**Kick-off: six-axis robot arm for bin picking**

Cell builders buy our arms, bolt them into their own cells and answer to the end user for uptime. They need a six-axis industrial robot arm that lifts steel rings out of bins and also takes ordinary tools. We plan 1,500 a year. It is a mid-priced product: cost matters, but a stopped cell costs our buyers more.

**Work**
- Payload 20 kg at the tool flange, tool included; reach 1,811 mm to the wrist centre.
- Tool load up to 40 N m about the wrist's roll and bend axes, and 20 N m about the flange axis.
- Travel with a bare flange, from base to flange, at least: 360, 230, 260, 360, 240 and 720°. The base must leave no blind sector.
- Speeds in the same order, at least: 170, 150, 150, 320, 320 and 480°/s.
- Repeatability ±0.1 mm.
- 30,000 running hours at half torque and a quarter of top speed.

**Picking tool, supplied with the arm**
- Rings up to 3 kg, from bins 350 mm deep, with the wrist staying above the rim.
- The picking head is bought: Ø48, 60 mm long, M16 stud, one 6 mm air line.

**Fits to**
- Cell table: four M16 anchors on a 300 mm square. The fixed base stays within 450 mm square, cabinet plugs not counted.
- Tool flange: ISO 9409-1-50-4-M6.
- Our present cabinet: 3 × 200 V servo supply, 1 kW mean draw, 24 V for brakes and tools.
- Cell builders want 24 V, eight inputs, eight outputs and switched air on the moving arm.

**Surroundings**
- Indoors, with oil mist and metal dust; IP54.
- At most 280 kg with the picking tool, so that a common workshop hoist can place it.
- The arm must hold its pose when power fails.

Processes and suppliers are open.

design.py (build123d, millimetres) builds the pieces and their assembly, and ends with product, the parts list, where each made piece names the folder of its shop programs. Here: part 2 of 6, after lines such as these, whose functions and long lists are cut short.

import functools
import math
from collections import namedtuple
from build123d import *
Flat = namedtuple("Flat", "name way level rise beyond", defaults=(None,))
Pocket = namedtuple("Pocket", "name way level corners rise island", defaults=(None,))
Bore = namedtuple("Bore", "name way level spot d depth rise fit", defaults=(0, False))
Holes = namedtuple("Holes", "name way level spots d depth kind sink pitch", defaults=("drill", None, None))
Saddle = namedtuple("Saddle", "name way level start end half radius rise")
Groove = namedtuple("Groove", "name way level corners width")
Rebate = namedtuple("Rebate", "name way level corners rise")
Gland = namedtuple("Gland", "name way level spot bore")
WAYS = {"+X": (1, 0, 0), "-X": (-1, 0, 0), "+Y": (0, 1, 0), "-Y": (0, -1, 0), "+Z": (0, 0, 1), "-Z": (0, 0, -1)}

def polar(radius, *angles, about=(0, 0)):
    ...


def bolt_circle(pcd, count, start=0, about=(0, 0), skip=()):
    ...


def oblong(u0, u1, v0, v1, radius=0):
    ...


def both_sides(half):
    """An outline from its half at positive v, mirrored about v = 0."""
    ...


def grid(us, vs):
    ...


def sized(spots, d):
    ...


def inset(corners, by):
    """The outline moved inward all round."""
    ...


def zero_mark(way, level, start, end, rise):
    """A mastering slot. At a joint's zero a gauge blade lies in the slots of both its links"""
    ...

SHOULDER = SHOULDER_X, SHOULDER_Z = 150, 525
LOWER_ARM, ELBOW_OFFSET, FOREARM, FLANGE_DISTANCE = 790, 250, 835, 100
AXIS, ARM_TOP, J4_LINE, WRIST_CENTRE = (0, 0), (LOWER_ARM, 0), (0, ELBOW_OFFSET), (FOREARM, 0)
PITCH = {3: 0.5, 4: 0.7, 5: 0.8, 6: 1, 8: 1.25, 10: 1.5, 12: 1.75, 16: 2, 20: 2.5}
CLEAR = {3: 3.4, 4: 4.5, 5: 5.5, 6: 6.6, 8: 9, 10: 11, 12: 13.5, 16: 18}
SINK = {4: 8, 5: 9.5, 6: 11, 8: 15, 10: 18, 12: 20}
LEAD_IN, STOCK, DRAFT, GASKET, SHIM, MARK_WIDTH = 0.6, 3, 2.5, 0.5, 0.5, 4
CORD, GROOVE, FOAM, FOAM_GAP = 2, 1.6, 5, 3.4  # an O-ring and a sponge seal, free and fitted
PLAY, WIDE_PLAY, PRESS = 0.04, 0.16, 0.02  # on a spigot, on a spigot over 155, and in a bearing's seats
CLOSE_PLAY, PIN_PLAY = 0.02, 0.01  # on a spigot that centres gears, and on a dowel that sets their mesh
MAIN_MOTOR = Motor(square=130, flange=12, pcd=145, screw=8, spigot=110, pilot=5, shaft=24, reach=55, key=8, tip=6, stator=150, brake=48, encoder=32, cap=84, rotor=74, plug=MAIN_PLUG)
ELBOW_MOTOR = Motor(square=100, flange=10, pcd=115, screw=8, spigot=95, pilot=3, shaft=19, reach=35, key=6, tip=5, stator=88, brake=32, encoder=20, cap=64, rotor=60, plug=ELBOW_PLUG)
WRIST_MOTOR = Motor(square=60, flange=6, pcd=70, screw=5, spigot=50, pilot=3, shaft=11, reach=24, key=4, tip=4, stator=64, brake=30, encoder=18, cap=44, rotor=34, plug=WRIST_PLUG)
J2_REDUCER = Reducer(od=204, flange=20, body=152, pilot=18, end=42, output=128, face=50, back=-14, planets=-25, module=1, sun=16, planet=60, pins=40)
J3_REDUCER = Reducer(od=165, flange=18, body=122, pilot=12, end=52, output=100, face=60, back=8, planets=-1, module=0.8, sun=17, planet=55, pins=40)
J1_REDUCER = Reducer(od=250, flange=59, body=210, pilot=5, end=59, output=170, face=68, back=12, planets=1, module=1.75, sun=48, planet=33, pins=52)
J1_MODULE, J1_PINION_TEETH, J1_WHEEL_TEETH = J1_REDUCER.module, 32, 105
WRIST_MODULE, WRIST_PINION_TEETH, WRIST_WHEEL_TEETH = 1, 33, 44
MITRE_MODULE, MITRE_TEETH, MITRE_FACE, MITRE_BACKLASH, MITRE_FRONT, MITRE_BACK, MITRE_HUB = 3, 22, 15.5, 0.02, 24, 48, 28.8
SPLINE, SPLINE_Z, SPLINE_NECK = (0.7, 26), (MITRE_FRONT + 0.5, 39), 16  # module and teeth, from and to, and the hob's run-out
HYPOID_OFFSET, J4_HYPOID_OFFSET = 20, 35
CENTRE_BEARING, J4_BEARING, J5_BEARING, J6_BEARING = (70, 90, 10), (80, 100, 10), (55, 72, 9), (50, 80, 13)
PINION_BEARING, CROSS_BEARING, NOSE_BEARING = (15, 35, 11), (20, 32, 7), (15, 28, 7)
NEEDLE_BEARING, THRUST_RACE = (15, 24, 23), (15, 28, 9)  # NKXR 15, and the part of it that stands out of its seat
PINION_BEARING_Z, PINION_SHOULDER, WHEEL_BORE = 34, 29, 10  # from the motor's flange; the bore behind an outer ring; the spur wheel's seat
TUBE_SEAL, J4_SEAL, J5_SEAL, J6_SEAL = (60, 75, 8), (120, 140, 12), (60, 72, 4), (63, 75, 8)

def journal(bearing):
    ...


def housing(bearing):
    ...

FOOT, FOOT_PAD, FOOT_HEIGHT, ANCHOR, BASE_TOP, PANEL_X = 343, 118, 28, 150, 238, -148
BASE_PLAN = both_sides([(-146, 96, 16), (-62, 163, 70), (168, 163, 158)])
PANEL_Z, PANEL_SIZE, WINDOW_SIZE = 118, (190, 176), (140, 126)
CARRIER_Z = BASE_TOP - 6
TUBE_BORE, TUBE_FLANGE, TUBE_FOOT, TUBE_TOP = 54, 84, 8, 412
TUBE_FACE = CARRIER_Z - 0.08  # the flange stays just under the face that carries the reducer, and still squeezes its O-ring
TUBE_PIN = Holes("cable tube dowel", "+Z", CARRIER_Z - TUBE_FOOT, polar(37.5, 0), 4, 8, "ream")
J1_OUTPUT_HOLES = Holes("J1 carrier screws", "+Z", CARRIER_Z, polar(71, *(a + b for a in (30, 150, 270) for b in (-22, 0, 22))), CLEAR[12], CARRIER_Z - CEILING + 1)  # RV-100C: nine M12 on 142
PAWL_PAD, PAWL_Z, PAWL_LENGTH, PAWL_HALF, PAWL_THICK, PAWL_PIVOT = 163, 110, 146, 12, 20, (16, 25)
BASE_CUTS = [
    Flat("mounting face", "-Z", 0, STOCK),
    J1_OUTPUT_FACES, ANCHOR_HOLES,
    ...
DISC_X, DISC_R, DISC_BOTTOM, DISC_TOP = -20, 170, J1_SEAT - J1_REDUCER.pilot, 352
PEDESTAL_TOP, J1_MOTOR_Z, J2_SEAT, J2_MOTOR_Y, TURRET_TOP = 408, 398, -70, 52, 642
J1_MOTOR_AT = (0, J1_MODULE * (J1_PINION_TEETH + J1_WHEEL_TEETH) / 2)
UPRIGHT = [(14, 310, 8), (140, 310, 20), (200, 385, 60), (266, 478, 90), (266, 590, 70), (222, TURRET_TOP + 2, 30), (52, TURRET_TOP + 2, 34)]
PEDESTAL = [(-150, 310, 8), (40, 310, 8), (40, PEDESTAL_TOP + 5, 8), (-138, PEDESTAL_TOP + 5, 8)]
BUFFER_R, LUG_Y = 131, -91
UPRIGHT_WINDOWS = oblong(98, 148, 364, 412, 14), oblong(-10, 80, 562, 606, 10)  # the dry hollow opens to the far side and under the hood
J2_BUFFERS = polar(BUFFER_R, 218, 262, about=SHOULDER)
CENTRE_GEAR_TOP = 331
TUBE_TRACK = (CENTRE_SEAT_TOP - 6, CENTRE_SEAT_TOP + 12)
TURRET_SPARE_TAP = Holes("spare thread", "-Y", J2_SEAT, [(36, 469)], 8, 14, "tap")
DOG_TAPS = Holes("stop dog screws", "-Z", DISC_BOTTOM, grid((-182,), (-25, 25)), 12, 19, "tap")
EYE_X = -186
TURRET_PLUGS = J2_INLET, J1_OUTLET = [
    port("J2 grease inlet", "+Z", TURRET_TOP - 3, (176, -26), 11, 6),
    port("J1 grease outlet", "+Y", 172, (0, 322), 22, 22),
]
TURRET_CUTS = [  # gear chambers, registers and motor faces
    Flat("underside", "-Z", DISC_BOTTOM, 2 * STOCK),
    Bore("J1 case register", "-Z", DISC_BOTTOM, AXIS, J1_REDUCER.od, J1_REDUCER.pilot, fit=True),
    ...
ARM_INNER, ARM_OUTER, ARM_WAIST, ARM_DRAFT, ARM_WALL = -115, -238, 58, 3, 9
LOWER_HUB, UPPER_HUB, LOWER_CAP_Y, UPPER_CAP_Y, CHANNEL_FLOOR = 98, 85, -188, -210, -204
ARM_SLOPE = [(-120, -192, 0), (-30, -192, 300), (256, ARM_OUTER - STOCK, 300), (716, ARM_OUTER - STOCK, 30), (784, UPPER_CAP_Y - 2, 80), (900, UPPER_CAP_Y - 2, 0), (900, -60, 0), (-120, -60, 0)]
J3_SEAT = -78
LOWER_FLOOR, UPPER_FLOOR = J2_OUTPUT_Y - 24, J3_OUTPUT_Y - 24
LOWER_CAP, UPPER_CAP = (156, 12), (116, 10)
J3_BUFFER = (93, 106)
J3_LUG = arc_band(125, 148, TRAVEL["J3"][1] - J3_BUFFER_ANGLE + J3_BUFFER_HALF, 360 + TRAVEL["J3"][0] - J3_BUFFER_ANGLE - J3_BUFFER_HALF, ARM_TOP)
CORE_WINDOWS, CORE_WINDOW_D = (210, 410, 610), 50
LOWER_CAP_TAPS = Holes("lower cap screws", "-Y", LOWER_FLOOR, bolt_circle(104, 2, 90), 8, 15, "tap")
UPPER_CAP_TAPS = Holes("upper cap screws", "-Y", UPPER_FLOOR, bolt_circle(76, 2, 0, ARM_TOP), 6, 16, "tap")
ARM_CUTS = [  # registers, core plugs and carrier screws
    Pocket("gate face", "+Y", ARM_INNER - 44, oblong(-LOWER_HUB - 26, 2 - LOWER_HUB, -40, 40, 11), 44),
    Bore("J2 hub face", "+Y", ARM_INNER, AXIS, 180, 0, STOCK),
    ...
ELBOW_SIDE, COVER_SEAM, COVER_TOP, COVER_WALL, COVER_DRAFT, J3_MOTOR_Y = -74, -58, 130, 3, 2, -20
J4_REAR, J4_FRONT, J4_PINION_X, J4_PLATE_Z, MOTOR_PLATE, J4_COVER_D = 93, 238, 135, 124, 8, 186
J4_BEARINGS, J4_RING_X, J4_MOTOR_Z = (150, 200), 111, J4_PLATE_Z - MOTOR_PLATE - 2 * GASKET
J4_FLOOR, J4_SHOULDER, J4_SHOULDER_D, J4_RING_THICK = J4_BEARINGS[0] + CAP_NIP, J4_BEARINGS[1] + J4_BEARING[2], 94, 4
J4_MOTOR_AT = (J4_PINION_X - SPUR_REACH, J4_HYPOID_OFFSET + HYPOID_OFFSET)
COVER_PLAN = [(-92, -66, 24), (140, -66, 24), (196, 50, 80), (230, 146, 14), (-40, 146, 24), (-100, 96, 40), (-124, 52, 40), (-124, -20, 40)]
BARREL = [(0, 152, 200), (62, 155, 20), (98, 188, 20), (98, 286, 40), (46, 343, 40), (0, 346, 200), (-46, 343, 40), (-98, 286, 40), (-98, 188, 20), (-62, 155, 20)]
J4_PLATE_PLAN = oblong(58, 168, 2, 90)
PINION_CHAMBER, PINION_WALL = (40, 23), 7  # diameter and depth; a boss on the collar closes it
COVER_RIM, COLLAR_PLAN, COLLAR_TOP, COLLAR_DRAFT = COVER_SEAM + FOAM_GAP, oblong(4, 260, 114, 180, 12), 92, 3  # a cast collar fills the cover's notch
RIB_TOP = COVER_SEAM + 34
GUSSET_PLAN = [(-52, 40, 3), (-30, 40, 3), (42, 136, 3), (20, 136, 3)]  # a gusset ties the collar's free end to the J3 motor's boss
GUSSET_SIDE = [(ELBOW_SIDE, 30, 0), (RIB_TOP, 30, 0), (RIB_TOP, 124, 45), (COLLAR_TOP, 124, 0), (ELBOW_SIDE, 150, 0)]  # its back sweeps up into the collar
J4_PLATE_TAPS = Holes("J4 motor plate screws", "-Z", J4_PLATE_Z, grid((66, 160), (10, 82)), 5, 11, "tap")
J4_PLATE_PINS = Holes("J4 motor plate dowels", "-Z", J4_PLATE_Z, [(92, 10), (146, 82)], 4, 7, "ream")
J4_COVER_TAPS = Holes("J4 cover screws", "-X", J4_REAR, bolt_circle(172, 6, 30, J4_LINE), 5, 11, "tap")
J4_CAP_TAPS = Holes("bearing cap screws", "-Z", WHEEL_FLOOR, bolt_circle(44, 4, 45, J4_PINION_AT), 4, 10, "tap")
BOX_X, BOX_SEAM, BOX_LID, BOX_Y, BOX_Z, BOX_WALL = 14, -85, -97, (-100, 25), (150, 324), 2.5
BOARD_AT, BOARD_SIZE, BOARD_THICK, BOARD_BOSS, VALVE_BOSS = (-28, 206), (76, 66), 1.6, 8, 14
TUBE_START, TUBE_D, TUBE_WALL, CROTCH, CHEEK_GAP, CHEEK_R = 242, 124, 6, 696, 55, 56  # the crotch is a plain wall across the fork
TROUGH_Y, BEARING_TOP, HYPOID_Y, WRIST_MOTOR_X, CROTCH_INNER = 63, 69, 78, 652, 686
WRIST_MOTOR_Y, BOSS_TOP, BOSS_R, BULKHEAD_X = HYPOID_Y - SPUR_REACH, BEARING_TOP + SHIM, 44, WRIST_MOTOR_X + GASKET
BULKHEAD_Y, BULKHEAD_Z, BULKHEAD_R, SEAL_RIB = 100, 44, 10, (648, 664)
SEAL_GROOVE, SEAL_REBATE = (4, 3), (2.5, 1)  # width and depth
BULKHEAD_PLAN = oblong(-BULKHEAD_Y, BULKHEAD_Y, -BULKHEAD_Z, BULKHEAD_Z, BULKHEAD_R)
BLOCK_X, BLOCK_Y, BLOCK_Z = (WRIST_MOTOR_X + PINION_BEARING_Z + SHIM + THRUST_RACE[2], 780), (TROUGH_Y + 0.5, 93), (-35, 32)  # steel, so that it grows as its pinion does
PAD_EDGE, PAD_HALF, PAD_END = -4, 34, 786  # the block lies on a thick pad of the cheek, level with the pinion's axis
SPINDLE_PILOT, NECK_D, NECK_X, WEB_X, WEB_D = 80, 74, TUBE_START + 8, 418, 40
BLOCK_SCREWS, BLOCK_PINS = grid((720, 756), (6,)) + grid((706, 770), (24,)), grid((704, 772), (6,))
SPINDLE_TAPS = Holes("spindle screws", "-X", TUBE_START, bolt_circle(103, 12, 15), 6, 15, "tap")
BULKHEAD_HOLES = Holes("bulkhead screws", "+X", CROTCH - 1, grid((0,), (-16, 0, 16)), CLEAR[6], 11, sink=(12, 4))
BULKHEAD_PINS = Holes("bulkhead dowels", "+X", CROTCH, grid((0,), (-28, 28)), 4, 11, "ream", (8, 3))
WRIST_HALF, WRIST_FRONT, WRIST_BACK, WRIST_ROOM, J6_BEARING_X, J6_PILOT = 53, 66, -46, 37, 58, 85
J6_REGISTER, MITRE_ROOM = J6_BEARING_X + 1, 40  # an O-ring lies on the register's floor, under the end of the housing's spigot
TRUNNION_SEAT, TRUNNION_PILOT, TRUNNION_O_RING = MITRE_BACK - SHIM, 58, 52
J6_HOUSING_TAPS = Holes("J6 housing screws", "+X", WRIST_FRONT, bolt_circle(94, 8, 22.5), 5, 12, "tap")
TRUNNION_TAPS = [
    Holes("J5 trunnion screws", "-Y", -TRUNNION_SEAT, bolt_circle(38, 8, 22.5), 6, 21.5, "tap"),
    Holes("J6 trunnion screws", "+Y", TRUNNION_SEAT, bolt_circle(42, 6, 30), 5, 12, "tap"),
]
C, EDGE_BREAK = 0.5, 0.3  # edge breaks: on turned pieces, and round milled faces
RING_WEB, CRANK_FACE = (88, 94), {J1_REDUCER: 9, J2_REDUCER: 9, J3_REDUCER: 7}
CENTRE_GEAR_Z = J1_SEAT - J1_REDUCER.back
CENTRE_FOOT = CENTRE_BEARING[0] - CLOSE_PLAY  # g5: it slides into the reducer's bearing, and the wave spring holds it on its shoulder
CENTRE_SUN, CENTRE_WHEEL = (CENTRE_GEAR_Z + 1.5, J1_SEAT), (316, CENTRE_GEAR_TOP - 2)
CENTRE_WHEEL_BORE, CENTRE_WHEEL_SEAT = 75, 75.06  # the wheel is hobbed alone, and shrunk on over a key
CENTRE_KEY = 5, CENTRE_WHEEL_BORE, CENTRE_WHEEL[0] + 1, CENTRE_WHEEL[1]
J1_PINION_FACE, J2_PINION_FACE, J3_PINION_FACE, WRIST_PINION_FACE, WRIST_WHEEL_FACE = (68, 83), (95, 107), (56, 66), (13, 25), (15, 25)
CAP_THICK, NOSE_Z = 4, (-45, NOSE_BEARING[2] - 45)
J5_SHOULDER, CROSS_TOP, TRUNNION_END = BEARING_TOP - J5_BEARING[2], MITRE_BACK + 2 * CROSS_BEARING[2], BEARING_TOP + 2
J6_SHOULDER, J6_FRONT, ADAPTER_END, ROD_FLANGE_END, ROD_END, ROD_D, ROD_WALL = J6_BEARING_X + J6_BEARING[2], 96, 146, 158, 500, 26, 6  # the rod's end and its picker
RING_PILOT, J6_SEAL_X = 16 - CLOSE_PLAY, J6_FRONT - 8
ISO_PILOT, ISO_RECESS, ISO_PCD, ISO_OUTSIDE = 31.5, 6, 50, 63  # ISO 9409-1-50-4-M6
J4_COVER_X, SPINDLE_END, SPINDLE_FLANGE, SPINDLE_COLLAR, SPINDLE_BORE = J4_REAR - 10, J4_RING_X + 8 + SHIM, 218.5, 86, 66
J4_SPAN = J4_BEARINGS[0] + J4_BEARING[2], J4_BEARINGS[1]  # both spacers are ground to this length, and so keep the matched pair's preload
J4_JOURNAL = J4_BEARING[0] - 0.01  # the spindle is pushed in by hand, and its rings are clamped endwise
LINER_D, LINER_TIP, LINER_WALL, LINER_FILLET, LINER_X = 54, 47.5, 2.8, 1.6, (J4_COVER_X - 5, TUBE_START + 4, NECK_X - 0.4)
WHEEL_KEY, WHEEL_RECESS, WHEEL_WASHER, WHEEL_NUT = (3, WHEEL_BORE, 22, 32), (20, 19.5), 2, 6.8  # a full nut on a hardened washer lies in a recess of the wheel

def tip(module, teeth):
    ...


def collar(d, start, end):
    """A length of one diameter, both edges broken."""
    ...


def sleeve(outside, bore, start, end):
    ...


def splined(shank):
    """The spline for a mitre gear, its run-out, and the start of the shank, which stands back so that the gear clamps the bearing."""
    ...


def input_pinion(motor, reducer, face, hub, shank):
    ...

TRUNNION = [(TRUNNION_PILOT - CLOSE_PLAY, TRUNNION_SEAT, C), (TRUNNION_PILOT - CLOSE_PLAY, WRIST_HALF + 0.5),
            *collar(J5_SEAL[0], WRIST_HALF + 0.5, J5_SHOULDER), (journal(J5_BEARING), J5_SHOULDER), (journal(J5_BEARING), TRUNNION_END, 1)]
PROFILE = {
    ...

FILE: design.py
    "cable_tube": [*collar(TUBE_FLANGE - PLAY, CARRIER_Z - TUBE_FOOT, TUBE_FACE), (TUBE_SEAL[0] + 0.5, TUBE_FACE), (TUBE_SEAL[0] + 0.5, TUBE_TRACK[0] - 3), (TUBE_SEAL[0], TUBE_TRACK[0]), (TUBE_SEAL[0], TUBE_TRACK[1]),
                   (TUBE_SEAL[0] - 1, TUBE_TRACK[1] + 2), (TUBE_SEAL[0] - 1, TUBE_TOP, 1), (TUBE_BORE, TUBE_TOP, 1), (TUBE_BORE, CARRIER_Z - TUBE_FOOT, 1)],
    "centre_gear": [(CENTRE_FOOT, CENTRE_GEAR_Z - CENTRE_BEARING[2], C), (CENTRE_FOOT, CENTRE_GEAR_Z), (77, CENTRE_GEAR_Z), (77, CENTRE_SUN[0]), *collar(tip(J1_REDUCER.module, J1_REDUCER.sun), *CENTRE_SUN),
                    (79, CENTRE_SUN[1]), (79, CENTRE_WHEEL[0]), (CENTRE_WHEEL_SEAT, CENTRE_WHEEL[0]), (CENTRE_WHEEL_SEAT, CENTRE_GEAR_TOP, C), (journal(CENTRE_BEARING), CENTRE_GEAR_TOP),
                    (journal(CENTRE_BEARING), CENTRE_GEAR_TOP + CENTRE_BEARING[2], C), (62, CENTRE_GEAR_TOP + CENTRE_BEARING[2], C), (62, CENTRE_GEAR_Z - CENTRE_BEARING[2], C)],
    "centre_wheel": [*collar(tip(J1_MODULE, J1_WHEEL_TEETH), *CENTRE_WHEEL), *collar(CENTRE_WHEEL_BORE, *CENTRE_WHEEL[::-1])],
    "j1_pinion": [(40, MAIN_MOTOR.pilot + 1, C), (40, J1_PINION_FACE[0]), *collar(tip(J1_MODULE, J1_PINION_TEETH), *J1_PINION_FACE), (34, J1_PINION_FACE[1], C), (34, 72), (MAIN_MOTOR.shaft, 72), (MAIN_MOTOR.shaft, MAIN_MOTOR.pilot + 1, C)],
    "j2_pinion": input_pinion(MAIN_MOTOR, J2_REDUCER, J2_PINION_FACE, 38, [(22, MAIN_MOTOR.reach + 5), (22, 80, C)]),
    "j3_pinion": input_pinion(ELBOW_MOTOR, J3_REDUCER, J3_PINION_FACE, 31, []),
    "wrist_motor_pinion": [(22, WRIST_MOTOR.pilot + 1, C), (22, WRIST_PINION_FACE[0]), *collar(tip(WRIST_MODULE, WRIST_PINION_TEETH), *WRIST_PINION_FACE), *collar(WRIST_MOTOR.shaft, WRIST_PINION_FACE[1], WRIST_MOTOR.pilot + 1)],
    "wrist_spur_wheel": [*collar(tip(WRIST_MODULE, WRIST_WHEEL_TEETH), *WRIST_WHEEL_FACE), (22, WRIST_WHEEL_FACE[1]), (22, PINION_BEARING_Z), *collar(WHEEL_BORE, PINION_BEARING_Z, WHEEL_RECESS[1]),
                         WHEEL_RECESS, (WHEEL_RECESS[0], WRIST_WHEEL_FACE[0], C)],
    "j4_bearing_cap": sleeve(53, PINION_SHOULDER, 0, CAP_THICK),
    "lower_hub_cap": [(0, -LOWER_CAP[1]), *collar(LOWER_CAP[0], -LOWER_CAP[1], 0), (0, 0)],
    "upper_hub_cap": [(0, -UPPER_CAP[1]), *collar(UPPER_CAP[0], -UPPER_CAP[1], 0), (0, 0)],
    "j4_spindle": [(TUBE_SEAL[0], J4_COVER_X - 3, 1), (TUBE_SEAL[0], SPINDLE_END), (J4_JOURNAL, SPINDLE_END, 1), (J4_JOURNAL, J4_SHOULDER), (SPINDLE_COLLAR, J4_SHOULDER), (SPINDLE_COLLAR, SPINDLE_FLANGE),
                   (J4_SEAL[0], SPINDLE_FLANGE, 1), (J4_SEAL[0], TUBE_START, C), (SPINDLE_PILOT - CLOSE_PLAY, TUBE_START), (SPINDLE_PILOT - CLOSE_PLAY, LINER_X[1], C),
                   (SPINDLE_BORE, LINER_X[1], C), (SPINDLE_BORE, SPINDLE_END + 28), (LINER_D, SPINDLE_END + 22), (LINER_D, J4_COVER_X - 3, C)],
    "j4_preload_sleeve": sleeve(SPINDLE_COLLAR + 1, J4_BEARING[0] + 0.2, SPINDLE_END - SHIM, J4_BEARINGS[0] - SHIM),
    "j4_outer_spacer": sleeve(J4_BEARING[1] - 0.2, J4_SHOULDER_D, *J4_SPAN),
    # the inner spacer's belly keeps it in line until the spindle comes
    "j4_inner_spacer": [(SPINDLE_COLLAR, J4_SPAN[0]), (SPINDLE_COLLAR, J4_SPAN[0] + 8), *collar(J4_SHOULDER_D - 1, J4_SPAN[0] + 8, J4_SPAN[1] - 8), (SPINDLE_COLLAR, J4_SPAN[1] - 8), (SPINDLE_COLLAR, J4_SPAN[1]),
                        *collar(J4_BEARING[0] + 0.2, *J4_SPAN[::-1])],
    "j4_cover": [(J4_COVER_D, J4_COVER_X, 2), (J4_COVER_D, J4_REAR - GASKET, C), (158 - WIDE_PLAY, J4_REAR - GASKET), (158 - WIDE_PLAY, J4_REAR + 3, C), (TUBE_SEAL[1], J4_REAR + 3, C), (TUBE_SEAL[1], J4_COVER_X + 3), (64, J4_COVER_X + 3), (64, J4_COVER_X, C)],
    "j5_trunnion": [*TRUNNION, (47, TRUNNION_END), (47, RING_WEB[0], C), (RING_PILOT, RING_WEB[0]), (RING_PILOT, RING_WEB[1] - 1, C), (0, RING_WEB[1] - 1), (0, RING_WEB[0] - 8), (24, RING_WEB[0] - 8), (24, TRUNNION_SEAT, C)],
    "j6_trunnion": [*TRUNNION, (28, TRUNNION_END), (28, CROSS_TOP + SHIM), (CROSS_BEARING[1], CROSS_TOP + SHIM), (CROSS_BEARING[1], TRUNNION_SEAT, 0.3)],
    "mitre_sleeve": [(20, NOSE_Z[1], 0.3), (20, MITRE_FRONT - 10), *collar(25, MITRE_FRONT - 10, MITRE_FRONT), (SPLINE_NECK + 0.2, MITRE_FRONT, 0.3), (SPLINE_NECK + 0.2, NOSE_Z[1], 0.3)],
    "j6_cross_shaft": [(0, NOSE_Z[0] + 0.5), (journal(NOSE_BEARING), NOSE_Z[0] + 0.5, C), (journal(NOSE_BEARING), NOSE_Z[1] + 1), (SPLINE_NECK, NOSE_Z[1] + 2), (SPLINE_NECK, SPLINE_Z[0]), *splined(journal(CROSS_BEARING)),
                       (journal(CROSS_BEARING), CROSS_TOP), (24, CROSS_TOP), (24, 76), *collar(44, 76, RING_WEB[0] - SHIM), (RING_PILOT, RING_WEB[0] - SHIM), (RING_PILOT, RING_WEB[1] - 1, C), (0, RING_WEB[1] - 1)],
    "tool_flange": [(0, SPLINE_Z[0]), *splined(CROSS_BEARING[0]), (CROSS_BEARING[0], J6_BEARING_X + 0.3), (J6_BEARING[0], J6_BEARING_X + 0.3, C), (J6_BEARING[0], J6_SHOULDER),
                    *collar(ISO_OUTSIDE, J6_SHOULDER, FLANGE_DISTANCE), (ISO_PILOT, FLANGE_DISTANCE, C), (ISO_PILOT, FLANGE_DISTANCE - ISO_RECESS), (0, FLANGE_DISTANCE - ISO_RECESS)],
    "j6_clamp_disc": [(28, MITRE_BACK + SHIM, C), (28, J6_BEARING_X - 6), *collar(58, J6_BEARING_X - 6, J6_BEARING_X), *collar(CROSS_BEARING[0] + 0.2, J6_BEARING_X, MITRE_BACK + SHIM)],
    "j6_housing": [(J6_PILOT - CLOSE_PLAY, J6_REGISTER + GROOVE, 0.3), (J6_PILOT - CLOSE_PLAY, WRIST_FRONT), *collar(2 * WRIST_HALF, WRIST_FRONT, J6_FRONT), (70, J6_FRONT, C), (70, J6_SEAL_X),
                   (J6_SEAL[1], J6_SEAL_X), (J6_SEAL[1], J6_SHOULDER, C), (J6_BEARING[1], J6_SHOULDER), (J6_BEARING[1], J6_REGISTER + GROOVE, 0.3)],
    "tool_adapter": [(ISO_PILOT - PLAY, FLANGE_DISTANCE - 5, C), (ISO_PILOT - PLAY, FLANGE_DISTANCE), (104, FLANGE_DISTANCE, C), (104, 130), (92, 136), (92, ADAPTER_END, 1),
                     (ISO_PILOT, ADAPTER_END, C), (ISO_PILOT, ADAPTER_END - 6), (20, ADAPTER_END - 6), (20, FLANGE_DISTANCE - 5, C)],
    "rod_flange": [(ISO_PILOT - PLAY, ADAPTER_END - 5, C), (ISO_PILOT - PLAY, ADAPTER_END), *collar(72, ADAPTER_END, ROD_FLANGE_END), (ROD_D + 0.2, ROD_FLANGE_END, C), (ROD_D + 0.2, ADAPTER_END + 3), (20, ADAPTER_END + 3), (20, ADAPTER_END - 5, C)],
}
# diameter, from, to: the tracks of the lip seals, induction-hardened and plunge-ground
SEAL_TRACKS = {
    "cable_tube": (TUBE_SEAL[0], *TUBE_TRACK),
    "j4_spindle": (J4_SEAL[0], SPINDLE_FLANGE + 2, J4_FRONT - 6),  # its thin rear end carries a wear sleeve
    "j5_trunnion": (J5_SEAL[0], WRIST_HALF + 0.5, J5_SHOULDER),
    "j6_trunnion": (J5_SEAL[0], WRIST_HALF + 0.5, J5_SHOULDER),
    "tool_flange": (J6_SEAL[0], J6_SEAL_X - 12, J6_SEAL_X - 3),
}
# module, teeth, from, to
TEETH = {
    "centre_gear": [(J1_REDUCER.module, J1_REDUCER.sun, *CENTRE_SUN)],
    "centre_wheel": [(J1_MODULE, J1_WHEEL_TEETH, *CENTRE_WHEEL)],
    "j1_pinion": [(J1_MODULE, J1_PINION_TEETH, *J1_PINION_FACE)],
    "j2_pinion": [(J2_REDUCER.module, J2_REDUCER.sun, *J2_PINION_FACE)],
    "j3_pinion": [(J3_REDUCER.module, J3_REDUCER.sun, *J3_PINION_FACE)],
    "wrist_motor_pinion": [(WRIST_MODULE, WRIST_PINION_TEETH, *WRIST_PINION_FACE)],
    "wrist_spur_wheel": [(WRIST_MODULE, WRIST_WHEEL_TEETH, *WRIST_WHEEL_FACE)],
    "j6_cross_shaft": [(*SPLINE, *SPLINE_Z)],
    "tool_flange": [(*SPLINE, *SPLINE_Z)],
}
BACKLASH = 0.06  # of the module, on each wheel
KEY_RISE = {3: 1.4, 4: 1.8, 5: 2.3, 6: 2.8, 8: 3.3}  # DIN 6885 hub depths


def motor_keyway(motor, end):
    return motor.key, motor.shaft / 2 + KEY_RISE[motor.key], motor.pilot + 1, end


# width, depth from the axis, from, to
KEYWAY = {
    "j1_pinion": motor_keyway(MAIN_MOTOR, 72),
    "j2_pinion": motor_keyway(MAIN_MOTOR, MAIN_MOTOR.reach - 4),
    "j3_pinion": motor_keyway(ELBOW_MOTOR, ELBOW_MOTOR.reach - 4),
    "wrist_motor_pinion": motor_keyway(WRIST_MOTOR, WRIST_PINION_FACE[1]),
    "wrist_spur_wheel": (3, WHEEL_BORE / 2 + KEY_RISE[3], WHEEL_RECESS[1], PINION_BEARING_Z),
    "centre_wheel": (5, CENTRE_WHEEL_BORE / 2 + KEY_RISE[5], *CENTRE_WHEEL),
}

LOWER_CAP_HOLES = Holes("cap screws", "+Z", -7, LOWER_CAP_TAPS.spots, CLEAR[8], 6, sink=(30, 7))
UPPER_CAP_HOLES = Holes("cap screws", "+Z", -6.5, [(x - LOWER_ARM, z) for x, z in UPPER_CAP_TAPS.spots], CLEAR[6], 5, sink=(SINK[6], 6.5))
SPINDLE_HOLES = Holes("forearm screws", "-Z", TUBE_START - 16, SPINDLE_TAPS.spots, CLEAR[6], 17, sink=(12, 8))
J4_RING_TAPS = Holes("ring gear screws", "-Z", SPINDLE_END, bolt_circle(70, 8), 5, 14, "tap")
J5_RING_HOLES = Holes("ring gear screws", "+Z", RING_WEB[0], TRUNNION_TAPS[0].spots, CLEAR[6], RING_WEB[0] - TRUNNION_SEAT + 1)
J5_OIL_WAY = Holes("oil way", "+Z", RING_WEB[1] - 1, [AXIS], 8, 14)  # the mitre room fills and drains through it and the open nose bearing
J6_RING_TAPS = Holes("ring gear screws", "+Z", RING_WEB[0] - SHIM, bolt_circle(32, 6), 6, 14, "tap")
J6_TRUNNION_HOLES = Holes("trunnion screws", "+Z", BEARING_TOP - 4, TRUNNION_TAPS[1].spots, CLEAR[5], 18.5, sink=(9, 6))
MITRE_TAP = Holes("mitre gear screw", "-Z", SPLINE_Z[0], [AXIS], 6, 15, "tap")
TOOL_TAPS = Holes("tool screws", "+Z", FLANGE_DISTANCE, bolt_circle(ISO_PCD, 4, 45), 6, 12, "tap")
TOOL_PIN = Holes("tool dowel", "+Z", FLANGE_DISTANCE, polar(ISO_PCD / 2, 0), 6, 7, "ream")
J6_HOUSING_HOLES = Holes("housing screws", "+Z", WRIST_FRONT + 20, J6_HOUSING_TAPS.spots, CLEAR[5], 21, sink=(9, 10))
ADAPTER_HOLES = Holes("tool screws", "+Z", FLANGE_DISTANCE + 20, TOOL_TAPS.spots, CLEAR[6], 21, sink=(SINK[6], 26))
ROD_TAPS = Holes("rod flange screws", "+Z", ADAPTER_END, bolt_circle(58, 4), 5, 10, "tap")
ADAPTER_SIDE_TAP = Holes("spare thread", "+Y", 50, [(0, 112)], 5, 10, "tap", (11, 2))
BULKHEAD_TAPS = BULKHEAD_HOLES._replace(level=CROTCH_INNER, d=6, depth=13, kind="tap", sink=None)
BULKHEAD_MOTOR_TAPS = Holes("motor screws", "-X", BULKHEAD_X, [s for y in (-WRIST_MOTOR_Y, WRIST_MOTOR_Y) for s in bolt_circle(WRIST_MOTOR.pcd, 4, 45, (y, 0))], 5, MOTOR_PLATE + 2, "tap")
J4_PLATE_FACE = J4_MOTOR_Z + GASKET
J4_MOTOR_TAPS = Holes("motor screws", "-Z", J4_PLATE_FACE, bolt_circle(WRIST_MOTOR.pcd, 4, 45, J4_MOTOR_AT), 5, MOTOR_PLATE + 2, "tap")
BLOCK_FOOT = 12
BLOCK_HOLES = Holes("block screws", "+Y", HYPOID_Y + BLOCK_FOOT, BLOCK_SCREWS, CLEAR[8], BLOCK_FOOT + 1)
BLOCK_PIN_HOLES = Holes("block dowels", "+Y", BLOCK_HOLES.level, BLOCK_PINS[::-1], 8, BLOCK_FOOT + 1, "ream")  # the round dowel is the one next to the ring gear
BLOCK_BORE = (HYPOID_Y, -HYPOID_OFFSET)
DOG_X, DOG_HALF, DOG_NOSE, DOG_FLANGE, DOG_BOTTOM = (-196, -168), 38, 12, DISC_BOTTOM - 14, 245
DOG_HOLES = Holes("dog screws", "-Z", DOG_FLANGE, DOG_TAPS.spots, CLEAR[12], 15)

# holes, seats and pockets of the turned and milled pieces
CUTS = {
    "cable_tube": [TUBE_PIN._replace(way="-Z", d=4.5, depth=5, kind="drill")],
    "centre_gear": [Pocket("key seat", "+X", CENTRE_WHEEL_BORE / 2 - 3, oblong(-2.5, 2.5, *CENTRE_KEY[2:], 2.5), 3)],
    "j2_pinion": [Holes("keyway relief", "+X", 19, [(0, KEYWAY["j2_pinion"][3])], MAIN_MOTOR.key + 1, 9)],
    "j3_pinion": [Holes("keyway relief", "+X", 15.5, [(0, KEYWAY["j3_pinion"][3])], ELBOW_MOTOR.key + 1, 8)],
    "lower_hub_cap": [LOWER_CAP_HOLES],
    "upper_hub_cap": [UPPER_CAP_HOLES],
    "j4_spindle": [SPINDLE_HOLES._replace(depth=0), J4_RING_TAPS, SPINDLE_HOLES._replace(way="+Z", level=TUBE_START, sink=None)],
    "j4_cover": [Holes("cover screws", "-Z", J4_COVER_X, [(y, z - ELBOW_OFFSET) for y, z in J4_COVER_TAPS.spots], CLEAR[5], 11)],
    "j4_bearing_cap": [Holes("cap screws", "+Z", CAP_THICK, [(x - J4_PINION_X, y - J4_HYPOID_OFFSET) for x, y in J4_CAP_TAPS.spots], CLEAR[4], CAP_THICK + 1)],
    "j5_trunnion": [J5_RING_HOLES, J5_OIL_WAY],
    "j6_trunnion": [J6_TRUNNION_HOLES],
    "j6_cross_shaft": [J6_RING_TAPS, MITRE_TAP._replace(level=NOSE_Z[0] + 0.5)],
    "tool_flange": [zero_mark("+Z", FLANGE_DISTANCE - 3, (-35, 0), (-30.5, 0), 3), TOOL_TAPS, TOOL_PIN, MITRE_TAP],
    "j6_housing": [zero_mark("+Z", J6_FRONT - 1, (-WRIST_HALF - 1, 0), (-41, 0), 1), J6_HOUSING_HOLES],
    "tool_adapter": [ADAPTER_HOLES, ROD_TAPS, TOOL_PIN._replace(way="-Z"), ADAPTER_SIDE_TAP],
    "rod_flange": [Holes("flange screws", "+Z", ROD_FLANGE_END, ROD_TAPS.spots, CLEAR[5], 13)],
    "motor_bulkhead": [
        *(Bore("motor register", "-X", BULKHEAD_X, (y, 0), WRIST_MOTOR.spigot, MOTOR_PLATE + 1, fit=True) for y in (-WRIST_MOTOR_Y, WRIST_MOTOR_Y)),
        Pocket("rim", "-X", BULKHEAD_X + MOTOR_PLATE + 1, inset(BULKHEAD_PLAN, -24), MOTOR_PLATE + 1, inset(BULKHEAD_PLAN, 0.2)),
        Groove("sealant groove", "-X", BULKHEAD_X + (MOTOR_PLATE + SEAL_GROOVE[0]) / 2, inset(BULKHEAD_PLAN, SEAL_GROOVE[1]), SEAL_GROOVE[0]),
        BULKHEAD_MOTOR_TAPS,
        Pocket("gear room", "+X", BULKHEAD_X + MOTOR_PLATE, inset(BULKHEAD_PLAN, -12), CROTCH_INNER - BULKHEAD_X - MOTOR_PLATE, oblong(-14, 14, -33, 33, 3)),
        BULKHEAD_TAPS, BULKHEAD_PINS._replace(level=CROTCH_INNER, depth=7, sink=None),
    ],
    "j4_motor_plate": [
        Bore("motor register", "-Z", J4_PLATE_FACE, J4_MOTOR_AT, WRIST_MOTOR.spigot, MOTOR_PLATE + 1, fit=True),
        J4_MOTOR_TAPS, Holes("plate screws", "-Z", J4_PLATE_FACE, J4_PLATE_TAPS.spots, CLEAR[5], MOTOR_PLATE + 1), J4_PLATE_PINS._replace(level=J4_PLATE_FACE, depth=MOTOR_PLATE + 1),
    ],
    "pinion_block": [
        Pocket("top of the foot", "+Y", BLOCK_HOLES.level, oblong(BLOCK_X[0] - 12, BLOCK_X[1] + 12, PAD_EDGE + 2, BLOCK_Z[1] + 12, 11), BLOCK_Y[1] - BLOCK_HOLES.level),
        BLOCK_HOLES, BLOCK_PIN_HOLES,
        Pocket("foot", "-Y", HYPOID_Y, oblong(BLOCK_X[0] - 12, BLOCK_X[1] + 12, PAD_EDGE - 0.5, BLOCK_Z[1] + 12, 11), HYPOID_Y - BLOCK_Y[0]),
        Bore("bearing seats, in line", "-X", BLOCK_X[0], BLOCK_BORE, housing(NEEDLE_BEARING), BLOCK_X[1] - BLOCK_X[0] + 0.5, fit=True),
        Bore("far mouth", "+X", BLOCK_X[1], BLOCK_BORE, housing(NEEDLE_BEARING), 1, fit=True),
    ],

    "stop_dog": [*(Pocket("flange", "-Z", DOG_FLANGE, oblong(DOG_X[0] - 12, DOG_X[1] + 12, side * DOG_NOSE, side * (DOG_HALF + 12), 11), DOG_FLANGE - DOG_BOTTOM) for side in (-1, 1)), DOG_HOLES],
}
# way, outline, underside, top
BLANK = {
    "motor_bulkhead": ("-X", oblong(-BULKHEAD_Y - 1, BULKHEAD_Y + 1, -BULKHEAD_Z - 1, BULKHEAD_Z + 1), CROTCH_INNER, BULKHEAD_X),
    "j4_motor_plate": ("-Z", J4_PLATE_PLAN, J4_PLATE_FACE + MOTOR_PLATE, J4_PLATE_FACE),
    "pinion_block": ("-X", oblong(*BLOCK_Y, *BLOCK_Z), BLOCK_X[1], BLOCK_X[0]),
    "stop_dog": ("-Z", oblong(*DOG_X, -DOG_HALF, DOG_HALF), DISC_BOTTOM, DOG_BOTTOM),
}

# ---------------------------------------------------------------- sheet pieces; a bend has an inside radius of one thickness, unless it names its own
THIN, THICK, PANEL_THICK, CLINCH_HOLE = 2, 3, 4, 5.4
HOOD_NEAR, HOOD_FAR, HOOD_RADIUS = -60, 50, 38
HOOD_LINE = [(68, 649), (14, 676), (-110, 676), (-192, 641), (-210, 605), (-210, 531), (-171, 415)]
HOOD_TABS, TAB_WIDTH, TAB_LENGTH, TAB_HOLE = (0, 1, 2, 5), 20, 15, 9
NEAR_WINDOW, FAR_WINDOW, HOOD_TIE = oblong(-128, -76, 430, 556, 14), oblong(-129, -76, 489, 511, 6), (-51, 572)
FAR_CABLES = [(-118 + 11 * k, 500, (12, 6)[k % 2]) for k in range(4)]  # power and encoder of J1 and J2
GUARD_Y, GUARD_LEFT, GUARD_RIGHT, GUARD_TOP = -110, -145, 1, 588
GUARD_SPOTS, GUARD_STAY = grid((GUARD_LEFT - 15,), (436, 464)), (GUARD_RIGHT - 9, 560)
POWER_AT, SIGNAL_AT, BATTERY_AT, AIR_AT, EARTH_AT = (-50, PANEL_Z), (50, PANEL_Z), (0, 138), (-10, 79), (8, 66)
# length of the cut-out, between the screws, and of the flange; the connectors' are those of heavy-duty housings size 24B and 16B
POWER_SIZE, SIGNAL_SIZE, BATTERY_SIZE = (112, 130, 140), (84, 103, 113), (56, 70, 82)
PANEL_UNITS = (POWER_AT, POWER_SIZE), (SIGNAL_AT, SIGNAL_SIZE), (BATTERY_AT, BATTERY_SIZE)
TIES, TIE_HALF, HARNESS_Y, SHEATH_D, SLEEVE_D = (202, 243, 330, 630, 698), 20, -222, 29, 50
SHEET = {}  # thickness, plane of the underside, leaf

# ---------------------------------------------------------------- small bought parts
PLUG_NOSE, PLUG_FLANGE, BATTERY_CAP = 6, 4.5, 3.5
CRANK_ANGLES, CRANK_D, CRANK_LENGTH = (30, 150, 270), 20, 20
J1_CARRIER_TAPS = Holes("base screws", "+Z", J1_REDUCER.face, [(x, -y) for x, y in J1_OUTPUT_HOLES.spots], 12, 24, "tap")
BUSH_LENGTH, BUSH_SQUEEZE, TERMINAL_THICK, TERMINAL_BARREL = 14, 1, 0.8, (10, 0, 8)
TRUNK = POWER_TRUNK, ELBOW_POWER, ENCODER_TRUNK, TOOL_SIGNALS, AIR_LINE, ARM_EARTH = [(-2.5, 6, 14), (5.1, -6.7, 10), (-5.6, -6.4, 10), (8.2, 6.5, 6), (10.5, 0.2, 6), (-0.4, -11.7, 3.5)]
WAIST_CABLES = [(*spot, d) for spot, (_, _, d) in zip(polar(19.8, 190, 80, 145, 30), FAR_CABLES)]
# for each line of the trunk, and then of J1 and J2: where it rises in the base (x, y), and where it enters the panel (y, z)
RISERS = dict(zip(TRUNK + WAIST_CABLES, [((-85, -70), (-50, 134)), ((-55, -45), (-50, 154)), ((-60, 40), SIGNAL_AT), ((-45, -70), (50, 142)), ((-40, -45), AIR_AT), ((-40, 30), (-50, 166)),
                                         ((-90, -15), (-50, 94)), ((-90, 25), (44, 94)), ((-90, 10), (-50, 114)), ((-65, 65), (56, 102))]))
NECK_CABLES = [(*spot, (6, 5)[k % 2]) for k, spot in enumerate(bolt_circle(18, 4, 45))]
OUTLET_CABLES = [(*spot, d) for spot, (_, _, d) in zip(polar(9, 90, 270, 330, 30, 210, 150), [*NECK_CABLES, TOOL_SIGNALS, AIR_LINE])]
COIL_TURNS, COIL_SWELL = -2, 34  # at the zero of J4 the wrist's lines lie in two loose turns in the forearm's tube
CELL_SPOTS, CELL_LENGTH = grid((-7.8, 7.8), (-9, 9)), 50.3
JUNCTION_X, JUNCTION_Z, JUNCTION_TOP, JUNCTION_FOOT = (130, 164), (-2, 30), 18, 5
# way, level and spot of the connector block's sockets, for power (0) and encoder (1); the power of J3 runs unbroken to its motor
JUNCTION_SOCKETS = {
    ("trunk", 0): ("+Z", JUNCTION_Z[1], (154, -8)), ("trunk", 1): ("+Z", JUNCTION_Z[1], (155, -41)),
    ("J3", 1): ("-X", JUNCTION_X[0], (5, 14)), ("J4", 0): ("-Z", JUNCTION_Z[0], (141, 5)), ("J4", 1): ("-Z", JUNCTION_Z[0], (138, -16)),
    ("J5", 0): ("+Y", JUNCTION_TOP, (153, 6)), ("J5", 1): ("+Y", JUNCTION_TOP, (137, 6)), ("J6", 0): ("+Y", JUNCTION_TOP, (142, 22)), ("J6", 1): ("+Y", JUNCTION_TOP, (158, 22)),
}
VALVE_X, VALVE_HEIGHT, BOARD_X = BOX_X - BOX_WALL - VALVE_BOSS, 30, BOX_X - BOX_WALL - BOARD_BOSS


# ================================================================ sketches and features
UP = (Align.CENTER, Align.CENTER, Align.MIN)


def point(way, level, spot=AXIS):
    coordinates = list(spot[:2])
    coordinates.insert("XYZ".index(way[1]), level)
    return Vector(*coordinates)


def seat(way, level, spot=AXIS):
    """A place on a face, its z pointing out of the face."""
    return Plane(point(way, level, spot), x_dir=(0, 1, 0) if way[1] == "X" else (1, 0, 0), z_dir=WAYS[way]).location


def seats(holes, lift=0):
    return [seat(holes.way, holes.level, spot) * Pos(0, 0, lift) for spot in holes.spots]


def blend(before, corner, after, radius):
    """Start, middle and end of the arc that rounds a corner."""
    a, b = (before - corner).normalized(), (after - corner).normalized()
    half = math.radians(a.get_angle(b)) / 2
    leg = radius / math.tan(half)
    return corner + a * leg, corner + (a + b).normalized() * (radius / math.sin(half) - radius), corner + b * leg


def joined(arcs):
    """A face inside arcs (three points) and sharp corners (one point), joined by straight lines."""
    edges = []
    for arc, following in zip(arcs, arcs[1:] + arcs[:1]):
        if len(arc) == 3:
            edges.append(Edge.make_three_point_arc(*arc))
        if (following[0] - arc[-1]).length > 1e-6:
            edges.append(Edge.make_line(arc[-1], following[0]))
    return Face(Wire(edges))


def outline(corners, way="+Z", level=0):
    """A sketch through corners (u, v, radius), facing the given way."""
    points = [point(way, level, c) for c in corners]
    face = joined([blend(points[k - 1], p, points[(k + 1) % len(points)], c[2]) if c[2:] and c[2] else (p,) for k, (p, c) in enumerate(zip(points, corners))])
    return face if face.normal_at().dot(Vector(WAYS[way])) > 0 else outline(corners[::-1], way, level)


def wrapped(circles, way, level):
    """A sketch that runs anticlockwise round circles (u, v, radius); a negative radius is a hollow."""
    normals = []
    for (u0, v0, r0), (u1, v1, r1) in zip(circles, circles[1:] + circles[:1]):
        normals.append(math.degrees(math.atan2(v1 - v0, u1 - u0) - math.acos((r0 - r1) / math.hypot(u1 - u0, v1 - v0))))
    arcs = []
    for k, (u, v, r) in enumerate(circles):
        sweep_angle = (normals[k] - normals[k - 1]) % 360 - (360 if r < 0 else 0)
        arcs.append([point(way, level, p) for p in polar(r, *(normals[k - 1] + sweep_angle * t for t in (0, 0.5, 1)), about=(u, v))])
    face = joined(arcs)
    return face if face.normal_at().dot(Vector(WAYS[way])) > 0 else joined([arc[::-1] for arc in arcs[::-1]])


def drafted(sketch, height, edge=0, draft=DRAFT):
    """A boss that rises from a sketch with draft, its far edge rounded."""
    with BuildPart(mode=Mode.PRIVATE) as boss:
        extrude(sketch, height, taper=draft)
        if edge:
            fillet(boss.faces().sort_by(Axis((0, 0, 0), sketch.normal_at()))[-1].edges(), edge)
    return boss.part


def parted(corners, axis, low, high, edge=0, draft=DRAFT):
    """A body from low to high along an axis, drafted both ways from a parting at 0."""
    return drafted(outline(corners, "+" + axis), high, edge, draft) + drafted(outline(corners, "-" + axis), -low, edge, draft)


def grow(builder, boss, radius):
    """Adds a boss, blended into what is there."""
    add(boss)
    fillet(builder.edges(Select.NEW), radius)


def section(profile):
    """Half the section of a round piece, from points (diameter, z) or (diameter, z, chamfer)."""
    points = [Vector(p[0] / 2, 0, p[1]) for p in profile]
    corners = []
    for k, here in enumerate(points):
        neighbours = (points[k - 1], points[(k + 1) % len(points)])
        corners += [(here + (n - here).normalized() * profile[k][2],) for n in neighbours] if profile[k][2:] else [(here,)]
    return joined(corners)


def spun(profile, place=Location()):
    return Solid.revolve(section(profile), 360, Axis.Z).moved(place)


def rounded(corners, place=Location()):
    """A body of revolution from corners (radius, z, fillet)."""
    return Solid.revolve(outline(corners, "-Y"), 360, Axis.Z).moved(place)


def drill_size(holes):
    """Diameter and depth of the drill that opens a hole."""
    if holes.kind == "tap":
        pitch = holes.pitch or PITCH[holes.d]
        return round(holes.d - pitch + 0.01, 1), holes.depth + 3 * pitch
    return (round(holes.d - 0.2, 1), holes.depth + 1) if holes.kind == "ream" else (holes.d, holes.depth)


def cutters(cut):
    """What a machined feature takes away."""
    if isinstance(cut, Flat):
        return [Solid.extrude(outline(oblong(-1000, 1000, cut.beyond or -1000, 1000), cut.way, cut.level), Vector(WAYS[cut.way]) * (cut.rise + 1))]
    if isinstance(cut, Pocket):
        room = Solid.extrude(outline(cut.corners, cut.way, cut.level), Vector(WAYS[cut.way]) * (cut.rise + 1))
        return [room - Solid.extrude(outline(cut.island, cut.way, cut.level), Vector(WAYS[cut.way]) * (cut.rise + 1)) if cut.island else room]
    if isinstance(cut, Groove):
        return cutters(Pocket(cut.name, cut.way, cut.level, inset(cut.corners, -5), cut.width - 1, cut.corners))
    if isinstance(cut, Rebate):
        return cutters(Pocket(*cut))
    if isinstance(cut, Gland):
        return [spun(groove(cut.bore, 0, -1), seat(cut.way, cut.level, cut.spot))]
    if isinstance(cut, Saddle):
        mouth = cut.level + WAYS[cut.way][1] * (cut.rise + cut.radius)
        return [Solid.extrude(outline(oblong(cut.level, mouth, -cut.half, cut.half, cut.radius), "+X", cut.start - 1), (cut.end - cut.start + 2, 0, 0))]
    if isinstance(cut, Bore):
        mouth = [(cut.d, -LEAD_IN), (cut.d + 2 * LEAD_IN, 0), (0, 0)] if cut.fit else [(cut.d, cut.rise + 1), (0, cut.rise + 1)]
        return [spun([(0, -cut.depth), (cut.d, -cut.depth), *mouth], seat(cut.way, cut.level, cut.spot))]
    if not cut.depth:
        return [Solid.make_cylinder(cut.sink[0] / 2, cut.sink[1] + 1).moved(place) for place in seats(cut)]
    drill, depth = drill_size(cut)
    profile = [(0, -depth - drill / 2 * math.tan(math.radians(20))), (drill, -depth)]
    if cut.kind != "drill":
        profile += [(drill, -cut.depth), (cut.d, -cut.depth)]
    profile += [(cut.d, 0), (cut.sink[0], 0), (cut.sink[0], cut.sink[1] + 1), (0, cut.sink[1] + 1)] if cut.sink else [(cut.d, 0.5), (0, 0.5)]
    return [spun(profile, place) for place in seats(cut)]


def machine(cuts):
    """Cuts the listed faces, bores and holes into the part that is being built."""
    for cut in cuts:
        if not isinstance(cut, Holes):
            add(cutters(cut), mode=Mode.SUBTRACT, clean=False)
    if holes := [tool for cut in cuts if isinstance(cut, Holes) for tool in cutters(cut)]:
        add(holes, mode=Mode.SUBTRACT)


def threads(*patterns):
    """The tapped holes of a bought unit."""
    return [{"male": False, "d": h.d, "pitch": PITCH[h.d], "from": list(p.position), "to": list((p * Pos(0, 0, -h.depth)).position)}
            for h in patterns if isinstance(h, Holes) and h.kind == "tap" for p in seats(h)]


def border(faces):
    edges = [e for f in faces for e in f.edges()]
    return [e for e in edges if sum(e.is_same(other) for other in edges) == 1]


def crest(part, way):
    """The edges round the faces that look the given way."""
    return border(f for f in part.faces() if f.normal_at().dot(Vector(WAYS[way])) > 0.6)


# ================================================================ castings: outer body, cores, machining
@functools.cache
def base_body():
    with BuildPart() as body:
        add(drafted(outline(BASE_PLAN, "+Z", -STOCK), BASE_TOP + 2 * STOCK, 8))
        for sx, sy in grid((-1, 1), (-1, 1)):
            pad = oblong(sx * (FOOT / 2 - FOOT_PAD), sx * FOOT / 2, sy * (FOOT / 2 - FOOT_PAD), sy * FOOT / 2, 20)
            grow(body, drafted(outline(pad, "+Z", -STOCK), FOOT_HEIGHT + STOCK, 4), 8)
        panel_pad = oblong(PANEL_X - 2 * STOCK, -100, -PANEL_SIZE[0] / 2 - 7, PANEL_SIZE[0] / 2 + 7, 7)
        add(drafted(outline(panel_pad, "+Z", -STOCK), PANEL_Z + PANEL_SIZE[1] / 2 + 8, draft=1))
        add(drafted(outline(oblong(90, PAWL_PAD + 7, -100, 100, 10), "+Z", -STOCK), BASE_TOP + 2 * STOCK, 2, 1))
    return body.part


@functools.cache
def base_cores():
    with BuildPart() as core:
        room = both_sides([(-128, 80, 16), (-56, 151, 60), (156, 151, 146)])
        add(drafted(outline(room, "+Z", -STOCK), CARRIER_Z - 28, 14))
        add(drafted(outline(oblong(60, PAWL_PAD - 14, -88, 88, 20), "+Z", -STOCK), 190, 12, 2))
        add(spun([(0, 190), (55, 190), (48, BASE_TOP + 40), (0, BASE_TOP + 40)]))
        width, height = WINDOW_SIZE
        extrude(outline(oblong(-width / 2, width / 2, PANEL_Z - height / 2, PANEL_Z + height / 2, 14), "-X", -100), 56)
    return [core.part]


def make_base():
    with BuildPart() as base:
        add(base_body())
        add(base_cores(), mode=Mode.SUBTRACT)
        machine(BASE_CUTS)
    return base.part


@functools.cache
def turret_body():
    with BuildPart() as body:
        add(rounded([(0, DISC_BOTTOM - 10, 0), (DISC_R, DISC_BOTTOM - 10, 0), (DISC_R, 314, 12), (DISC_R - 22, DISC_TOP - 4, 14), (0, DISC_TOP + 3, 0)], Pos(DISC_X, 0, 0)))
        grow(body, rounded([(0, 330, 0), (106, 330, 0), (100, 366, 10), (0, 371, 0)]), 10)
        grow(body, parted(UPRIGHT, "Y", J2_SEAT + 4, J2_MOTOR_Y - 6, 8), 10)
        grow(body, parted(PEDESTAL, "Y", -66, 53, 4), 8)
        grow(body, parted(oblong(-206, -140, DISC_BOTTOM - 7, DISC_TOP - 4, 10), "Y", -82, 82, 5), 8)
        add(parted(oblong(EYE_X - 21, EYE_X + 19, DISC_BOTTOM - 8, DISC_TOP + 7, 7), "Y", -85, 85, 3))
        add(drafted(outline(oblong(-76, 76, DISC_BOTTOM - 11, J1_MOTOR_Z + 10, 14), "+Y"), 188, 4))
        add(rounded([(0, 0, 0), (106, 0, 0), (102, STOCK - J2_SEAT, 0), (0, STOCK - J2_SEAT, 0)], seat("-Y", 0, SHOULDER)))
        add(rounded([(0, 0, 0), (98, 0, 0), (94, J2_MOTOR_Y + STOCK, 0), (0, J2_MOTOR_Y + STOCK, 0)], seat("+Y", 0, SHOULDER)))
        for *spot, d in sized(J2_BUFFERS, 46) + sized(TURRET_SPARE_TAP.spots, 20):
            add(spun([(0, 0), (d + 12, 0), (d, STOCK - J2_SEAT), (0, STOCK - J2_SEAT)], seat("-Y", 0, spot)))
        for x in (DISC_X - 70, DISC_X + 70):
            grow(body, drafted(outline(oblong(x - 24, x + 24, DISC_BOTTOM - 10, 338, 12), "-Y"), 162, 3), 8)
        add(parted(oblong(-300, 300, DISC_BOTTOM - 5.8, 700), "Y", -200, 200, draft=1.1), mode=Mode.INTERSECT)
    return body.part


@functools.cache
def turret_cores():
    waist = spun([(0, DISC_BOTTOM - 14), (190, DISC_BOTTOM - 14), (190, CENTRE_GEAR_TOP - STOCK, 4), (66, CENTRE_GEAR_TOP - STOCK), (66, PEDESTAL_TOP + 8), (0, PEDESTAL_TOP + 8)])
    shoulder = rounded([(0, J2_SEAT - 6, 0), (73, J2_SEAT - 6, 0), (73, -42, 0), (52, -27, 10), (52, J2_MOTOR_Y + 6, 0), (0, J2_MOTOR_Y + 6, 0)], seat("+Y", 0, SHOULDER))
    pinion_room = spun([(0, 312), (58, 312), (58, J1_MOTOR_Z + 14), (0, J1_MOTOR_Z + 14)], Pos(*J1_MOTOR_AT))
    upright_room = parted([(48, 350, 10), (150, 350, 20), *inset(UPRIGHT, 15)[2:], (48, 450, 60)], "Y", -41, J2_MOTOR_Y - 25, 8)
    upright_room -= [rounded([(0, 10, 0), (24, 10, 8), (26, 50, 0), (0, 50, 0)], seat("-Y", 0, spot)) for spot in J2_BUFFERS]
    # a cast tube shuts the J2 gear room off from the hollow upright, and a rib carries the grease way to it
    upright_room -= rounded([(0, -50, 0), (96, -50, 0), (96, -43, 0), (65, -21, 12), (64, 0, 0), (65, 20, 8), (73, 29, 0), (0, 29, 0)], seat("+Y", 0, SHOULDER))
    (x, y), = J2_INLET.spots
    upright_room -= drafted(outline(oblong(x - 13, x + 13, SHOULDER_Z + 30, TURRET_TOP, 6), "+Y", -45), y + 57, 4)
    far, back = UPRIGHT_WINDOWS
    upright_room += [drafted(outline(far, "+Y", 10), 76), parted(back, "Y", -18, 18)]
    pedestal_room = drafted(outline(oblong(-128, -80, -52, 40, 12), "-Z", PEDESTAL_TOP + 8), 66, 8)
    return [waist + pinion_room, shoulder, upright_room, pedestal_room]


def make_turret():
    with BuildPart() as turret:
        add(turret_body())
        add(turret_cores(), mode=Mode.SUBTRACT)
        machine(TURRET_CUTS)
    return turret.part


@functools.cache
def lower_arm_body():
    flank = [(272, ARM_WAIST + 200, -200), (640, ARM_WAIST + 80, -80), (732, UPPER_HUB - 60, 60)]
    plan = [(0, 0, LOWER_HUB), *[(x, -z, r) for x, z, r in flank], (LOWER_ARM, 0, UPPER_HUB), *flank[::-1]]
    with BuildPart() as body:
        extrude(wrapped(plan, "-Y", ARM_INNER), 130, taper=ARM_DRAFT)
        extrude(outline(ARM_SLOPE, "+Z", -120), 240, mode=Mode.INTERSECT)
        fillet(crest(body.part, "-Y"), 7)
        # the harness lies in a channel, which opens toward the shoulder
        channel = both_sides([(20, 77, 6), (256, 25, 60), (760, 25, 6)])
        add(drafted(outline(inset(channel, -2), "+Y", ARM_OUTER - 8), CHANNEL_FLOOR - ARM_OUTER + 8, 4, ARM_DRAFT), mode=Mode.SUBTRACT)
        dish = spun([(0, 0), (LOWER_CAP[0] + 4, 0), (LOWER_CAP[0] + 74, 35), (0, 35)], seat("-Y", LOWER_CAP_Y))
        add(dish & drafted(wrapped([(0, 0, 83), (256, 0, 26)], "+Y", ARM_OUTER), 54, 0, ARM_DRAFT), mode=Mode.SUBTRACT)
        add(spun([(0, STOCK), (122, STOCK), (132, 70), (0, 70)], seat("-Y", LOWER_FLOOR)), mode=Mode.SUBTRACT)
        add(spun([(0, STOCK), (100, STOCK, 3), (108, 90), (0, 90)], seat("-Y", UPPER_FLOOR, ARM_TOP)), mode=Mode.SUBTRACT)
        # two pads on the hub, and the lugs that meet the buffers of shoulder and elbow
        for side in (-1, 1):
            add(drafted(outline(oblong(56, 90, side * 74, side * 94, 5), "-Y", ARM_INNER), 62, 2))
        add(drafted(outline(both_sides([(108, 32, 6), (138, 40, 6)]), "+Y", ARM_INNER), LUG_Y - ARM_INNER, 3))
        lug = drafted(outline(J3_LUG, "-Y", ARM_INNER), LUG_Y - ARM_INNER, 2, 1.5)
        add([lug, lug.mirror(Plane.XZ.offset(-ARM_INNER))])
        add(spun([(0, 0), (172, 0), (170, STOCK), (0, STOCK)], seat("+Y", ARM_INNER)))
    return body.part


@functools.cache
def lower_arm_cores():
    with BuildPart() as core:
        room = both_sides([(110, 71, 14), (268, ARM_WAIST - ARM_WALL, 200), (660, ARM_WAIST - ARM_WALL, 80), (712, 55, 12)])
        add(drafted(outline(room, "-Y", ARM_INNER - ARM_WALL), ARM_INNER - CHANNEL_FLOOR - 2 * ARM_WALL, 6, ARM_DRAFT))
        for x in CORE_WINDOWS:
            add(spun([(0, -ARM_WALL - 4), (CORE_WINDOW_D - 5, -ARM_WALL - 4), (CORE_WINDOW_D - 5, 0), (CORE_WINDOW_D - 10, 30), (0, 30)], seat("+Y", ARM_INNER, (x, 0))))
    return [core.part]


def make_lower_arm():
    with BuildPart() as arm:
        add(lower_arm_body())
        add(lower_arm_cores(), mode=Mode.SUBTRACT)
        machine(ARM_CUTS)
    return arm.part


def cover_shell(rim):
    """The outside and the inside of the motor cover, down to a given rim."""
    plan = inset(COVER_PLAN, (rim - COVER_SEAM) * math.tan(math.radians(COVER_DRAFT)))
    return [drafted(outline(inset(plan, wall), "+Y", rim), COVER_TOP - wall - rim, 6 - wall, COVER_DRAFT) for wall in (0, COVER_WALL)]


def cover_collar(gap):
    """The collar that passes through the cover's wall, with a gap all round."""
    return drafted(outline(inset(COLLAR_PLAN, -gap), "+Y", COVER_SEAM - 2), COLLAR_TOP + gap - COVER_SEAM + 2, 3 + gap, COLLAR_DRAFT)


@functools.cache
def elbow_housing_body():
    with BuildPart() as body:
        loft([outline(inset(BARREL, by), "+X", x) for x, by in ((J4_REAR - 5, 0), (184, 0), (J4_FRONT + 5, 16.5))], ruled=True)
        add(parted(oblong(J4_REAR - 4, J4_FRONT + 4, 100, 400), "Y", -110, 110, draft=1.1), mode=Mode.INTERSECT)
        add(drafted(outline(COVER_PLAN, "-Y", COVER_SEAM), COVER_SEAM - ELBOW_SIDE, 4))
        neck = [(87, 130, 8), (216, 130, 8), (226, 200, 8), (87, 200, 8)]
        add(parted(neck, "Y", ELBOW_SIDE + 1, COLLAR_TOP, draft=1.1))
        add(cover_collar(0) & cover_shell(COVER_SEAM)[0])
        (x, y), reach = J4_MOTOR_AT, PINION_CHAMBER[0] / 2 + PINION_WALL + 1
        add(parted(oblong(x - reach, x, J4_PLATE_Z + 4, J4_PLATE_Z + PINION_CHAMBER[1] + PINION_WALL, 6), "Y", -10, y + reach, draft=1.1))
        add(rounded([(0, 0, 0), (24, 0, 0), (22, 44, 6), (0, 44, 0)], seat("+Y", COVER_SEAM, J3_BUFFER)))
        add(spun([(0, 0), (166, 0), (163, COVER_SEAM - J3_SEAT + STOCK), (0, COVER_SEAM - J3_SEAT + STOCK)], seat("-Y", COVER_SEAM)))
        add(drafted(outline(oblong(-57, 57, -57, 57, 14), "+Y", COVER_SEAM), J3_MOTOR_Y - COVER_SEAM + STOCK))
        for rib in ([(36, 40, 3), (52, 40, 3), (62, 130, 3), (46, 130, 3)], [(44, -48, 3), (56, -56, 3), (170, 124, 3), (158, 132, 3)]):
            add(drafted(outline(rib, "+Y", COVER_SEAM), RIB_TOP - COVER_SEAM))
        add(drafted(outline(GUSSET_PLAN, "+Y", COVER_SEAM), 60) & Solid.extrude(outline(GUSSET_SIDE, "+X", -60), (120, 0, 0)))
        add(drafted(outline(oblong(122, 150, 98, 148, 8), "-Y", COVER_SEAM), COVER_SEAM - J3_SEAT + STOCK))
        add(drafted(outline(oblong(-105, -84, -66, 6, 5), "-Y", COVER_SEAM), 51, 2))
    return body.part
